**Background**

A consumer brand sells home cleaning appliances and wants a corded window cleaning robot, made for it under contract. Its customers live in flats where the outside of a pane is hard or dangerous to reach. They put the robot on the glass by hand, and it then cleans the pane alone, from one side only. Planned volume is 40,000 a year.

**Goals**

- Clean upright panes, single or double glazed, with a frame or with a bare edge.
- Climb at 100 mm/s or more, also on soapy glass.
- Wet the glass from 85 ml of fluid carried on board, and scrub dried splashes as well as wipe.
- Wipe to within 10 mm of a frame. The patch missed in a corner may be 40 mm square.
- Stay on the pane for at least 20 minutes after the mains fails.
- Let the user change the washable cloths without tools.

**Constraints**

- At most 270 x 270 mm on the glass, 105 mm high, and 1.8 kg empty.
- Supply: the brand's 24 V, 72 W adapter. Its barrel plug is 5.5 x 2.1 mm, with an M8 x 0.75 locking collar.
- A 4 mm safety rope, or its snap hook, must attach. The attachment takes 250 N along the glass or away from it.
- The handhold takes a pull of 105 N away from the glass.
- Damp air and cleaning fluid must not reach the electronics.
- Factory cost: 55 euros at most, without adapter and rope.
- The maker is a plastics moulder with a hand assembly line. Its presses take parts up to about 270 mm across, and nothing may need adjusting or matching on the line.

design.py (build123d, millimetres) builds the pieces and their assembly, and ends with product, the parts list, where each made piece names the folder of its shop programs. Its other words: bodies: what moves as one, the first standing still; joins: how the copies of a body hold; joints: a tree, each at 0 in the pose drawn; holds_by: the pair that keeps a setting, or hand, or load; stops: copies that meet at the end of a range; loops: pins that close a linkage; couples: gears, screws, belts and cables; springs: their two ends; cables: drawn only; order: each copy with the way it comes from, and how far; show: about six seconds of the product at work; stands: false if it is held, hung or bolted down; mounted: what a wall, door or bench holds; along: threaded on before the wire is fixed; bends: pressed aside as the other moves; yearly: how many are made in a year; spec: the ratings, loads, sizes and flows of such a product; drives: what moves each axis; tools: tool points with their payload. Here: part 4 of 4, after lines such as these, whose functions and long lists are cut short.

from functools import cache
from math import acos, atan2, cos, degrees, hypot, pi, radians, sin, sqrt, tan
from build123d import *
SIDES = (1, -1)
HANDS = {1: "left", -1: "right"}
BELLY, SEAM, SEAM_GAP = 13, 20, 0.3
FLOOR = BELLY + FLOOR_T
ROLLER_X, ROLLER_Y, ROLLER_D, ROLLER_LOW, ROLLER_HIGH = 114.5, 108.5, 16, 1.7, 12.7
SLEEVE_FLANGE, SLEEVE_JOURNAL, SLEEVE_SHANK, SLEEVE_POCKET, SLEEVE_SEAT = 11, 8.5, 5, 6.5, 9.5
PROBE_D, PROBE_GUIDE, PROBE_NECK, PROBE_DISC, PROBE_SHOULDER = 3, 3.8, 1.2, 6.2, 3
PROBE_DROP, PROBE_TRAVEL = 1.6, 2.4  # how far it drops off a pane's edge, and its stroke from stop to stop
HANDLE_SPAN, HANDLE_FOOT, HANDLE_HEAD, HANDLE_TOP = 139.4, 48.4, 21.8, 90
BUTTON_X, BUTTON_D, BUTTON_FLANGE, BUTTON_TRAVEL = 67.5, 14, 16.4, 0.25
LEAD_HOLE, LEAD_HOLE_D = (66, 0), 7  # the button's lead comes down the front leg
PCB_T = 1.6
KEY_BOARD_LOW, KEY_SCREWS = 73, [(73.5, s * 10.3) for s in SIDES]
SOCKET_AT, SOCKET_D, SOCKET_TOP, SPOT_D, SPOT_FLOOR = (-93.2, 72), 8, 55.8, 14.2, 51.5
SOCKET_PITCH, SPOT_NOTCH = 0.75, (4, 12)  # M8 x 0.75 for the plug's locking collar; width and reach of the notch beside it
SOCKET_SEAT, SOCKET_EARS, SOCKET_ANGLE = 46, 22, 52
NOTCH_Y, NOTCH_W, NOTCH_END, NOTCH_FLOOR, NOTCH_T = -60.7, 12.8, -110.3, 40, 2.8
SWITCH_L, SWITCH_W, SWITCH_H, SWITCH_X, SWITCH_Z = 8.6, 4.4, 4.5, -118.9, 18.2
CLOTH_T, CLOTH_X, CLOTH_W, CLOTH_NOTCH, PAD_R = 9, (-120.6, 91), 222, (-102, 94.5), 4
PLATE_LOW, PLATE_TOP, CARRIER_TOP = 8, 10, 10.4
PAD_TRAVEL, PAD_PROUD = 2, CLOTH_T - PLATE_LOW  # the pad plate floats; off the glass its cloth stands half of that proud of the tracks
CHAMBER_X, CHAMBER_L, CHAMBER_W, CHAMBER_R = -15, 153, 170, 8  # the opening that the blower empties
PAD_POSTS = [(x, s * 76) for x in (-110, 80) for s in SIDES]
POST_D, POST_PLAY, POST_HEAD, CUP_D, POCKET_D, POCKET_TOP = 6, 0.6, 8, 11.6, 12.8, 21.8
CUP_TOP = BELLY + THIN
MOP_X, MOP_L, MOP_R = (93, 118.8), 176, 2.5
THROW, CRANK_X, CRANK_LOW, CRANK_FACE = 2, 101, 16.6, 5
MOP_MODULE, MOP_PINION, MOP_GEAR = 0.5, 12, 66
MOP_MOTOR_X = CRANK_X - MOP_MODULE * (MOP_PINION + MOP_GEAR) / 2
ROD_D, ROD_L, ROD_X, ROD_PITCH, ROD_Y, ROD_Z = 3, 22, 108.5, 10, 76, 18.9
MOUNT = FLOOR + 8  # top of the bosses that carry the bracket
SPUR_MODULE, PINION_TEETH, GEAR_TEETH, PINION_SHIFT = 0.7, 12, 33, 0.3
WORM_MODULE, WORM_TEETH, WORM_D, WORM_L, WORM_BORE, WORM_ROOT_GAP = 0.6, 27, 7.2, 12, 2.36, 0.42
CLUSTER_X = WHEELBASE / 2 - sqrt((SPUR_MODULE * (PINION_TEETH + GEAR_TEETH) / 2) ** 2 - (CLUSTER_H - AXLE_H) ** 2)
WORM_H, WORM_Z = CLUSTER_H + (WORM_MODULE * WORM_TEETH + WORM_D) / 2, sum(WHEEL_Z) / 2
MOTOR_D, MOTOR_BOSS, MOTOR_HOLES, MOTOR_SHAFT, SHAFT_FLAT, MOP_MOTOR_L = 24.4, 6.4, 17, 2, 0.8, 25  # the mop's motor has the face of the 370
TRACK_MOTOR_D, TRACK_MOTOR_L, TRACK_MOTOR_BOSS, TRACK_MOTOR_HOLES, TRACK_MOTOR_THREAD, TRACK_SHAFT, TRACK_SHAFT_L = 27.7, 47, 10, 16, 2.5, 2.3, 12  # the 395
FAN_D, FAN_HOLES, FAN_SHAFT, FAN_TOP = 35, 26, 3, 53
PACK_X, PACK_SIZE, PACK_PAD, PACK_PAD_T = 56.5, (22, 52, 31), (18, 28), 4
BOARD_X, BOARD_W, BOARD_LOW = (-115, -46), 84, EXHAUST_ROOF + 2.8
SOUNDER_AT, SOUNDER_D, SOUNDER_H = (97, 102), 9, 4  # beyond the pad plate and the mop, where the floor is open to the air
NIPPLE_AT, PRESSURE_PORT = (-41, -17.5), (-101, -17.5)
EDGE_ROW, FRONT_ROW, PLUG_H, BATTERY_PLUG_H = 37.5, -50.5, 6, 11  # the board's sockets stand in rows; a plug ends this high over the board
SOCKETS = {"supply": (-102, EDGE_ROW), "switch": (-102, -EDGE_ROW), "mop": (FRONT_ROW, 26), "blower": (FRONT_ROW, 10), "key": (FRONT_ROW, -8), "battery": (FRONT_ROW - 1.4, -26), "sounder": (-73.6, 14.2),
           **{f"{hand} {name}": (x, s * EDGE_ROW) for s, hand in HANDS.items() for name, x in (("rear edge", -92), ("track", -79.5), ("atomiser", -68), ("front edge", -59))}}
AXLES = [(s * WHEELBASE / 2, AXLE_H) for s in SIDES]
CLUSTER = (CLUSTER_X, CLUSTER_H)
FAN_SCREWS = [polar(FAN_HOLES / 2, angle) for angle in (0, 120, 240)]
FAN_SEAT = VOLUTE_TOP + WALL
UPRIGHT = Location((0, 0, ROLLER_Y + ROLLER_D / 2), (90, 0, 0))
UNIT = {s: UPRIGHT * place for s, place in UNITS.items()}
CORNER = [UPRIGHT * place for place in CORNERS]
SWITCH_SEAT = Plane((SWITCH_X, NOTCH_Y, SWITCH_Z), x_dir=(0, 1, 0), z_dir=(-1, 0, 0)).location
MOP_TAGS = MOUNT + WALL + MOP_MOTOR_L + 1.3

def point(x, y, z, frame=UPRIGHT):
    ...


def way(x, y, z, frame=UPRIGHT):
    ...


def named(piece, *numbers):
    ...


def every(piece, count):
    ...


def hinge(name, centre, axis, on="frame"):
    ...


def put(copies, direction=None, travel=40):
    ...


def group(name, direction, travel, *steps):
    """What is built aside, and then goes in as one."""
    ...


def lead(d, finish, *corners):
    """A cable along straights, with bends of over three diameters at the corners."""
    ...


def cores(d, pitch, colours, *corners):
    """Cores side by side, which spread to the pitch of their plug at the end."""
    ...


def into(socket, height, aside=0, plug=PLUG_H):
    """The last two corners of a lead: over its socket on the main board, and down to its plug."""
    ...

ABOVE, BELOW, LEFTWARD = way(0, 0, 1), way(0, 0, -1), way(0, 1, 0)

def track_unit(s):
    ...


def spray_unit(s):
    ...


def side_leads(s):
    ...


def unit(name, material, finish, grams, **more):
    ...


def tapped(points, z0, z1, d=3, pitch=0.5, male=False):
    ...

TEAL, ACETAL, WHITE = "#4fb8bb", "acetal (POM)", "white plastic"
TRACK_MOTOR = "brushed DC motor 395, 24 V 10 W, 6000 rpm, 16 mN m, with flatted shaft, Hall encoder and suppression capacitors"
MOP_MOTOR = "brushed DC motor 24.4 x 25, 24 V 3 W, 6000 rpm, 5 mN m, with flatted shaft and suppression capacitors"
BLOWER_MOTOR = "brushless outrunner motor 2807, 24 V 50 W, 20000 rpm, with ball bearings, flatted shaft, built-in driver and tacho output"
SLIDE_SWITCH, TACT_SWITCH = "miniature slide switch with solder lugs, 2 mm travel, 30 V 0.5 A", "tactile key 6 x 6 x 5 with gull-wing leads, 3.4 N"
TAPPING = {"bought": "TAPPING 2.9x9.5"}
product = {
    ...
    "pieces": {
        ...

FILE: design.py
        "Key board": {"folder": "key_board", "material": "FR4", "finish": "green plastic"},
        "Track belt": unit("timing belt T5, 18 wide, endless, 270 long, 54 teeth, with polyester cords", "rubber CR", "black rubber", 9),
        "Track motor": unit(TRACK_MOTOR, "steel", "zinc steel", 92, threads=tapped([(s * TRACK_MOTOR_HOLES / 2, 0) for s in SIDES], 0, -4, TRACK_MOTOR_THREAD, 0.45)),
        "Track motor rotor": unit(TRACK_MOTOR, "steel", "steel", 4),
        "Mop motor": unit(MOP_MOTOR, "steel", "zinc steel", 39, threads=tapped([(s * MOTOR_HOLES / 2, 0) for s in SIDES], 0, -4)),
        "Mop motor rotor": unit(MOP_MOTOR, "steel", "steel", 1),
        "Blower motor stator": unit(BLOWER_MOTOR, "steel", "copper", 48, threads=tapped(FAN_SCREWS, FAN_SEAT, FAN_SEAT + 4)),
        "Blower motor rotor": unit(BLOWER_MOTOR, "steel", "zinc steel", 36),
        "Battery": unit("lithium-ion battery pack 4S, 14.8 V 0.65 Ah, 10 C, with protection board and thermistor", "lithium cells", "#2f62b5 plastic", 86),
        "Atomiser": unit("piezo mesh atomiser disc 13.8 mm, 110 kHz 1.5 W, in its silicone ring, with leads", "silicone", "#2a2a2c rubber", 0.7),
        "Wick": unit("humidifier wick 7 x 17.5, bonded polyester fibre", "felt", "white felt", 0.15),
        "Tank vent": unit("self-adhesive breather membrane 8 mm, water-repellent", "PET", WHITE, 0.02),
        "Sounder": unit("magnetic buzzer 9 x 4, 3 V, 85 dB, with leads and adhesive ring", "PBT", "black plastic", 0.7),
        "Edge sensor": unit("slotted optical switch, 3.8 mm gap, 3.3 V, with lead", "PC", "black plastic", 0.6),

        "DC socket": unit("locking DC barrel socket 5.5 x 2.1 with flange and M8 x 0.75 nose, 24 V 5 A", "PBT", "black plastic", 3, threads=tapped([(0, 0)], SOCKET_TOP - SOCKET_SEAT, SPOT_FLOOR - SOCKET_SEAT, SOCKET_D, SOCKET_PITCH, True)),
        "Battery switch": unit(SLIDE_SWITCH, "zinc steel", "blackened steel", 0.37),
        "Battery switch lever": unit(SLIDE_SWITCH, "pom", "black plastic", 0.04),
        "Tactile switch": unit(TACT_SWITCH, "pa6", "black plastic", 0.25),
        "Tactile switch plunger": unit(TACT_SWITCH, "pom", "grey plastic", 0.03),
        "Bush": unit("sintered bronze bush 4 x 8 x 4", "sintered bronze SINT-A50, oil-soaked", "bronze, brass-coloured", 1),
        "Small bush": unit("sintered bronze bush 3 x 6 x 4", "sintered bronze SINT-A50, oil-soaked", "bronze, brass-coloured", 0.56),
        **{f"{place} bearing {side} ring": {"bought": "BEARING 684"} for place in ("Crank", "Worm") for side in ("inner", "outer")},
        "Cluster pin": {"bought": "ISO2338 3x26"},
        "Mop rod": unit("ground dowel pin 3 x 22, knurled at one end", "stainless steel 303", "stainless steel", 1.2),
        "Crank spindle": unit("ground dowel pin 4 x 18, knurled at one end", "stainless steel 303", "stainless steel", 1.8),
        "Probe clip": {"bought": "DIN6799 2.3"},
        "Impeller clip": {"bought": "DIN6799 2.3"},
        "Worm clip": {"bought": "DIN6799 3.2"},
        "Set screw, thread lock": {"bought": "ISO4026 M2x2"},
        "Washer": {"bought": "ISO7089 M3"},
        "Anchor screw, nylon patch": {"bought": "ISO7045 M3x6"},
        "Track motor screw, nylon patch": {"bought": "ISO7045 M2.5x5"},
        "Motor screw, nylon patch": {"bought": "ISO7045 M3x5"},
        "Handle screw": {"bought": "TAPPING 2.9x13"},
        "Ledge screw": {"bought": "TAPPING 2.9x13"},
        "Small screw": {"bought": "TAPPING 2.2x6.5"},
        "Sensor screw": {"bought": "TAPPING 2.2x9.5"},
        "Pad screw": unit("thread-forming screw 2.9 x 8 with washer head 8", "steel", "zinc steel", 0.75, threads=tapped([(0, 0)], 0, -8, 2.9, -1.1, True)),
        **{f"{place} screw": TAPPING for place in ("Side plate", "Gear case", "Track", "Blower", "Mop", "Board", "Tank", "Shell")},
    },
    "bodies": {
        "frame": ["Chassis-1"],
        **{name: copies for n, hand in enumerate(HANDS.values(), 1) for name, copies in {
            f"{hand} track": [f"Track wheel-{2 * n - 1}", f"Wheel flange-{2 * n - 1}", f"Axle-{2 * n - 1}", f"Output gear-{n}"],
            f"{hand} idler": [f"Track wheel-{2 * n}", f"Wheel flange-{2 * n}", f"Axle-{2 * n}"],
            f"{hand} cluster": [f"Cluster gear-{n}", f"Cluster pinion-{n}"],
            f"{hand} worm": [f"Worm-{n}", f"Track motor rotor-{n}", f"Set screw, thread lock-{n}", f"Worm bearing inner ring-{n}", f"Worm clip-{n}"]}.items()},
        "impeller": ["Impeller-1", "Impeller shroud-1", "Blower motor rotor-1", "Impeller clip-1"],
        "mop crank": ["Crank gear-1", "Crank spindle-1", "Crank bearing inner ring-1"],
        "crank roller": ["Crank bearing outer ring-1"],
        "mop pinion": ["Mop pinion-1", "Mop motor rotor-1"],
        "mop": ["Mop carrier-1", "Mop cloth-1", *named("Hook tape", 9, 10), *every("Mop rod", 4)],
        "pad": ["Pad plate-1", "Main cloth-1", "Seal loop-1", *every("Hook tape", 8)],
        **{f"roller {n}": [f"Roller-{n}"] for n in range(1, 5)},
        **{f"probe {n}": [f"Probe-{n}", f"Probe clip-{n}"] for n in range(1, 5)},
        "button": ["Button-1", "Button pad-1", "Tactile switch plunger-1"],
        "battery switch": ["Battery switch lever-1"],
    },
    "joins": [
        ["Handle strip-1", "Handle-1", "glue"], *[[liner, "Handle-1", "glue"] for liner in every("Handle liner", 2)], ["Button pad-1", "Button-1", "glue"],
        ["Tactile switch-1", "Key board-1", "solder"], ["Battery pad-1", "Battery-1", "glue"], ["Sounder-1", "Chassis-1", "glue"],
        ["Impeller-1", "Impeller shroud-1", "weld"], ["Impeller-1", "Blower motor rotor-1", "press"],
        ["Crank spindle-1", "Crank gear-1", "press"], ["Crank bearing inner ring-1", "Crank gear-1", "press"], ["Mop pinion-1", "Mop motor rotor-1", "press"],
        *[[rod, "Mop carrier-1", "press"] for rod in every("Mop rod", 4)], *[[bush, "Mop bracket-1", "press"] for bush in named("Bush", 5, 6)],
        ["Exhaust duct-1", "Chassis-1", "glue"], ["Rope anchor-1", "Top shell-1", "press"],
        *[[gasket, "Chassis-1", "glue"] for gasket in ("Track gasket-1", "Track gasket-2", "Blower gasket-1")], ["Seal loop-1", "Pad plate-1", "glue"],
        *[[tape, "Pad plate-1", "glue"] for tape in every("Hook tape", 8)], *[[tape, "Mop carrier-1", "glue"] for tape in named("Hook tape", 9, 10)],
        *[["Main cloth-1", tape, "glue"] for tape in every("Hook tape", 8)],
        *[["Mop cloth-1", tape, "glue"] for tape in named("Hook tape", 9, 10)],
        *[join for n, hand in enumerate(("Left", "Right"), 1) for join in (
            [f"{hand} tank lid-1", f"{hand} tank-1", "weld"], [f"Fill plug-{n}", f"{hand} tank lid-1", "press"], [f"Tank vent-{n}", f"{hand} tank lid-1", "glue"],
            [f"Wick holder-{n}", f"{hand} nozzle insert-1", "glue"], [f"Wick seal-{n}", f"{hand} tank-1", "press"], [f"Wick holder-{n}", f"Wick seal-{n}", "press"],
            [f"Track-{n}", f"Track belt-{n}", "overmould"], [f"Cluster gear-{n}", f"Cluster pinion-{n}", "overmould"],
            [f"Output gear-{n}", f"Axle-{2 * n - 1}", "press"], [f"Cluster pin-{n}", f"Gear case-{n}", "press"])],
        *[join for k in range(1, 5) for join in (
            [f"Track wheel-{k}", f"Axle-{k}", "press"], [f"Wheel flange-{k}", f"Track wheel-{k}", "weld"],
            [f"Bush-{k}", f"Track frame-{(k + 1) // 2}", "press"], [f"Small bush-{k}", f"Track side plate-{(k + 1) // 2}", "press"])],
    ],
    "joints": [
        *[joint for s, hand in HANDS.items() for joint in (
            hinge(f"{hand} track", point(*AXLES[0], 0, UNIT[s]), LEFTWARD), hinge(f"{hand} idler", point(*AXLES[1], 0, UNIT[s]), LEFTWARD),
            hinge(f"{hand} cluster", point(*CLUSTER, WORM_Z, UNIT[s]), LEFTWARD), hinge(f"{hand} worm", point(CLUSTER_X, WORM_H, WORM_Z, UNIT[s]), way(s, 0, 0, UNIT[s])))],
        hinge("impeller", point(0, 0, FAN_SEAT), ABOVE),
        hinge("mop crank", point(CRANK_X, 0, MOUNT), ABOVE),
        hinge("crank roller", point(CRANK_X + THROW, 0, BELLY), ABOVE, "mop crank"),
        hinge("mop pinion", point(MOP_MOTOR_X, 0, MOUNT), ABOVE),
        {"name": "mop", "type": "slide", "on": "frame", "moves": "mop", "at": point(ROD_X, 0, ROD_Z), "axis": LEFTWARD, "range": [-THROW, THROW]},
        {"name": "pad", "type": "slide", "on": "frame", "moves": "pad", "at": point(CHAMBER_X, 0, BELLY), "axis": ABOVE, "range": [0, PAD_TRAVEL]},
        *[hinge(f"roller {n}", point(0, 0, ROLLER_HIGH / 2, corner), ABOVE) for n, corner in enumerate(CORNER, 1)],
        *[{"name": f"probe {n}", "type": "slide", "on": "frame", "moves": f"probe {n}", "at": point(0, 0, BELLY, corner), "axis": ABOVE, "range": [0, PROBE_TRAVEL]} for n, corner in enumerate(CORNER, 1)],
        {"name": "button", "type": "slide", "on": "frame", "moves": "button", "at": point(BUTTON_X, 0, HANDLE_TOP), "axis": BELOW, "range": [0, BUTTON_TRAVEL]},  # the switch's stroke; the pad first gives 0.5 more
        {"name": "battery switch", "type": "slide", "on": "frame", "moves": "battery switch", "at": point(0, 0, 0, UPRIGHT * SWITCH_SEAT), "axis": LEFTWARD, "range": [0, 2],
         "holds_by": ["Battery switch lever-1", "Battery switch-1"]},  # the switch's own detent
    ],
    "stops": [
        {"joint": "pad", "at": 0, "between": ["Pad plate-1", "Pad screw-1"]}, {"joint": "pad", "at": PAD_TRAVEL, "between": ["Pad plate-1", "Chassis-1"]},
        *[stop for n in range(1, 5) for stop in ({"joint": f"probe {n}", "at": 0, "between": [f"Probe clip-{n}", f"Roller sleeve-{n}"]},
                                                 {"joint": f"probe {n}", "at": PROBE_TRAVEL, "between": [f"Probe-{n}", f"Roller sleeve-{n}"]})],
    ],
    "bends": [["Seal loop-1", "Chassis-1"]],
    "loops": [{"between": ["mop", "crank roller"], "type": "slot", "at": point(CRANK_X + THROW, 0, BELLY), "axis": ABOVE, "along": way(1, 0, 0)}],
    "couples": [
        *[couple for n, hand in enumerate(HANDS.values(), 1) for couple in (
            {"follows": f"{hand} idler", "drive": f"{hand} track", "between": named("Track wheel", 2 * n, 2 * n - 1), "belt": f"Track belt-{n}"},
            {"follows": f"{hand} cluster", "drive": f"{hand} track", "ratio": -GEAR_TEETH / PINION_TEETH, "between": [f"Cluster pinion-{n}", f"Output gear-{n}"]},
            {"follows": f"{hand} worm", "drive": f"{hand} cluster", "ratio": WORM_TEETH, "between": [f"Worm-{n}", f"Cluster gear-{n}"]})],
        {"follows": "mop pinion", "drive": "mop crank", "ratio": -MOP_GEAR / MOP_PINION, "between": ["Mop pinion-1", "Crank gear-1"]},
    ],
    "springs": [
        *[{"copy": f"Probe spring-{n}", "from": [f"probe {n}", point(0, 0, PROBE_SHOULDER, corner)], "to": ["frame", point(0, 0, SLEEVE_SEAT, corner)]} for n, corner in enumerate(CORNER, 1)],
        *[{"copy": f"Pad spring-{n}", "from": ["pad", point(x, y, CUP_TOP)], "to": ["frame", point(x, y, POCKET_TOP)]} for n, (x, y) in enumerate(PAD_POSTS, 1)],
    ],
    # Blower: 67 m/s at the rim gives about 2900 Pa; the cloth's pile leaks about 3 l/s, which takes 25 W. Inside the seal's lip that is 88 N on the chassis.
    # The pad's springs take 10 N of it and the mop's cloth 4.5, and the tracks the other 73 N; the vacuum in the pile draws the cloth on with 15 N more.
    # Tracks: 6000 rpm through 74.25 to 1 is 81 rpm, or 121 mm/s. They grip with 55 N (33 N on soapy glass), and a climb asks 16.5 N of weight and 14 N of drag, or 0.22 N m each.
    # The motor's 16 mN m give 0.5 N m through a greased worm, and 0.26 through one that has run dry. Mop: 5.5 to 1 gives 18 strokes a second.
    "drives": [  # a track has no brake of its own: its worm of 4.8 degrees locks itself
        *[{"joint": f"{hand} track", "by": [f"Track motor-{n}", f"Track motor rotor-{n}"], "rated": 0.33, "peak": 0.6, "speed": 485, "brake": True} for n, hand in enumerate(HANDS.values(), 1)],
        {"joint": "impeller", "by": ["Blower motor stator-1", "Blower motor rotor-1"], "rated": 0.02, "peak": 0.04, "speed": 120000},
        {"joint": "mop crank", "by": ["Mop motor-1", "Mop motor rotor-1"], "rated": 0.024, "peak": 0.08, "speed": 6500},
    ],
    "tools": [{"on": "Mop cloth-1", "at": point(sum(MOP_X) / 2, 0, PLATE_LOW - CLOTH_T), "payload_kg": 0.085}],  # the payload is the cleaning fluid, which lies in the tanks
    # Supply: 24 V 3 A from the mains adapter, by the DC socket, fuse and diode to the motor rail. When it fails, a step-up converter holds the rail at 21 V from the 14.8 V battery
    # (3.1 A at most); tracks, mop and spray stop, the sounder calls, and the blower holds 2100 Pa on 18 W for about 29 minutes, or 23 on an aged battery.
    # Motor rail: blower 1.1 A, 2 A at most (driver in the motor; speed and tacho lines), two tracks 0.3 A each (H-bridges that limit a stall to 0.7 A; encoder lines in the same lead),
    # mop 0.2 A (low-side switch), two atomisers 0.06 A each (a choke and a switch ring each at 110 kHz), and a 16.8 V 0.3 A charger that holds current and then voltage, and stops by itself.
    # 3.3 V 0.5 A rail: controller with Wi-Fi, inertial and pressure sensors, encoders, four edge sensors, the sounder, the button and its lamp.
    # The button stops tracks, mop and spray, and a long press the blower. The slide switch works the transistor that parts the battery from the converter;
    # the controller reads the switch and the battery's voltage behind that transistor, and starts only with the backup on and charged.
    "cables": [
        *cores(1.7, 2.5, ("black", "red"), *[(x, y, SOCKET_SEAT - 5) for x, y in ((SOCKET_AT[0], SOCKET_AT[1] + 4.5), (SOCKET_AT[0], 92), (-110, 92), (-110, 66), (-98, 54))],
               (-100, 46, 45), *into("supply", 45)),  # the loop lets the shell lift 60 while it is unplugged
        *cores(1.8, 3.96, ("red", "black", "white"), (PACK_X - PACK_SIZE[0] / 2, -14, 42), (36, -14, 42), (20, -25, 43), *into("battery", 47.5, plug=BATTERY_PLUG_H)),
        *cores(1.4, 2.5, ("red", "black", "blue", "yellow"), (-FAN_D / 2 - 4, 0, FAN_SEAT + 3.3), (-27, 0, FAN_SEAT + 3.3), (-41, SOCKETS["blower"][1], 43), *into("blower", 43)),
        lead(1.2, "red plastic", (MOP_MOTOR_X - 9, 1, MOP_TAGS), (MOP_MOTOR_X - 9, 24, MOP_TAGS), *into("mop", 46, -2.5)),
        lead(1.2, "black plastic", (MOP_MOTOR_X + 9, 1, MOP_TAGS), (MOP_MOTOR_X + 9, 25.4, MOP_TAGS), (MOP_MOTOR_X - 9, 25.4, MOP_TAGS), *into("mop", 46)),
        *cores(1, 1.5, ("white", "red", "black"), (*LEAD_HOLE, KEY_BOARD_LOW), (*LEAD_HOLE, 52), (30, 0, 52), (18, -24.5, 50), (-20, -24.5, 50), (-38, SOCKETS["key"][1], 48), *into("key", 48)),
        *cores(1.1, 1.5, ("black", "white"), point(0, 0, -SWITCH_H - 3, SWITCH_SEAT), (-102, NOTCH_Y, SWITCH_Z), (-97, -57, 44), *into("switch", 44)),
        *cores(0.9, 1.25, ("red", "black"), *[(x, y, FLOOR + SOUNDER_H - 0.7) for x, y in ((SOUNDER_AT[0] - SOUNDER_D / 2, SOUNDER_AT[1]), (76, SOUNDER_AT[1]), (60, 92), (46, 92))],
               (43, 86, 44.5), (38, 46, 44.5), (SOCKETS["sounder"][0], 46, 44.5), *into("sounder", 44.5)),
        *side_leads(1), *side_leads(-1),
        lead(3.8, "white rubber", (*NIPPLE_AT, FLOOR + 6), (*NIPPLE_AT, 49), (*PRESSURE_PORT, 49), (*PRESSURE_PORT, BOARD_LOW + PCB_T + PLUG_H)),  # silicone tube to the pressure sensor
    ],
    "order": [
        put("Chassis-1"),
        *group("mop slide", BELOW, 20, put("Mop carrier-1"), put(every("Mop guide", 2), ABOVE, 20), put(named("Mop rod", 1, 2), LEFTWARD, 24), put(named("Mop rod", 3, 4), way(0, -1, 0), 24)),
        put(named("Mop screw", 1, 2), BELOW),
        *group("crank", ABOVE, 40, put("Crank gear-1"), put("Crank spindle-1", ABOVE, 20), put(["Crank bearing inner ring-1", "Crank bearing outer ring-1"], BELOW, 10)),
        *group("mop drive", ABOVE, 40, put("Mop bracket-1"), put("Bush-5", BELOW, 10), put("Bush-6", ABOVE, 10), put(["Mop motor-1", "Mop motor rotor-1"], ABOVE, 20),
               put(named("Motor screw, nylon patch", 1, 2), BELOW, 15), put("Mop pinion-1", BELOW, 10)),
        put(named("Mop screw", 3, 4, 5), ABOVE),
        put(["Track gasket-1", "Track gasket-2", "Blower gasket-1"], ABOVE), *track_unit(1), *track_unit(-1), put(every("Track screw", 8), ABOVE),
        *group("blower", ABOVE, 50, put("Blower cover-1"), put(["Blower motor stator-1", "Blower motor rotor-1"], ABOVE, 20), put(named("Motor screw, nylon patch", 3, 4, 5), BELOW, 15),
               group("wheel", BELOW, 20, put("Impeller-1"), put("Impeller shroud-1", BELOW, 10)), {"put": ["Impeller clip-1"], "path": [way(0, -5, 0), way(0, 0, -20)]},
               put("Volute-1", BELOW, 25), put(named("Blower screw", 1, 2, 3), ABOVE, 20)),
        put(named("Blower screw", 4, 5, 6), ABOVE), put("Exhaust duct-1", ABOVE), put(every("Corner brace", 4), ABOVE),
        *[step for n, corner in enumerate(CORNER, 1) for step in (
            *group(f"corner {n}", BELOW, 20, put(f"Roller sleeve-{n}"), put(f"Roller-{n}", ABOVE, 20)), put(f"Probe spring-{n}", BELOW, 15), put(f"Probe-{n}", BELOW, 25),
            {"put": [f"Probe clip-{n}"], "path": [way(5, 0, 0, corner), way(0, 0, 30)]})],
        put(every("Edge sensor", 4), ABOVE), put(every("Sensor screw", 4), ABOVE),
        put(["Battery switch-1", "Battery switch lever-1"], ABOVE), put("Sounder-1", ABOVE), put("Battery-1", ABOVE), put("Battery pad-1", ABOVE), put("Main board-1", ABOVE), put(every("Board screw", 4), ABOVE),
        *group("top", ABOVE, 60, put("Top shell-1"), put("Round cover-1", ABOVE, 10),
               group("handle", ABOVE, 10, put("Handle-1"), put("Handle strip-1", ABOVE, 10), put("Button-1", BELOW, 35), put("Button pad-1", BELOW, 25),
                     group("key", BELOW, 30, put("Key board-1"), put(["Tactile switch-1", "Tactile switch plunger-1"], ABOVE, 10)), put(named("Small screw", 1, 2), BELOW, 25), put(every("Handle liner", 2), BELOW, 30)),
               put(every("Handle screw", 4), BELOW), put("DC socket-1", BELOW), put(named("Small screw", 3, 4), BELOW),
               put("Rope anchor-1", ABOVE, 20), put("Washer-1", BELOW), put("Anchor screw, nylon patch-1", BELOW), spray_unit(1), spray_unit(-1), put(every("Tank screw", 4), BELOW)),
        put(every("Shell screw", 8), BELOW, 45), put(every("Ledge screw", 2), BELOW), put(every("Pad spring", 4), BELOW, 20),
        *group("pad", BELOW, 15, put("Pad plate-1"), put("Seal loop-1", ABOVE, 10)), put(every("Pad screw", 4), BELOW, 20),
        put(every("Hook tape", 10), BELOW, 10), put(["Main cloth-1", "Mop cloth-1"], BELOW, 10), put(every("Fill plug", 2), ABOVE, 10),
    ],
    "show": [
        {"move": {"button": BUTTON_TRAVEL}, "seconds": 0.3},
        {"move": {"button": 0, "impeller": 1440, "pad": PAD_PROUD, **{f"probe {n}": PROBE_DROP for n in range(1, 5)}}, "seconds": 0.9},
        {"move": {"impeller": 5760, "left track": 540, "right track": 540, "mop crank": 2880}, "seconds": 2.6, "steady": True},
        {"move": {"impeller": 7920, "left track": 720, "right track": 360, "mop crank": 4320, "roller 1": 360, "roller 3": 360}, "seconds": 1.3, "steady": True},
        {"move": {"impeller": 10080, "left track": 990, "right track": 630, "mop crank": 5760}, "seconds": 1.3, "steady": True},
    ],
    "stands": False,
    "mounted": ["Main cloth-1"],  # nothing is fixed to the pane: suction holds the robot there, on its cloth and tracks
    "spec": {"size": [245, HANDLE_TOP + PROBE_DROP, None], "grams": 1600, "volts": 24, "watts": 72, "mates": [["DC socket-1", "M8x0.75"]],
             "loads": [*[{"on": "Rope anchor-1", "newtons": 250, "way": pull} for pull in (LEFTWARD, ABOVE, way(-1, 0, 0))],  # the rope catches a fall, whichever way the robot has turned
                       {"on": "Handle-1", "newtons": 105, "way": ABOVE}]},  # a hand pulls it off against the vacuum
}
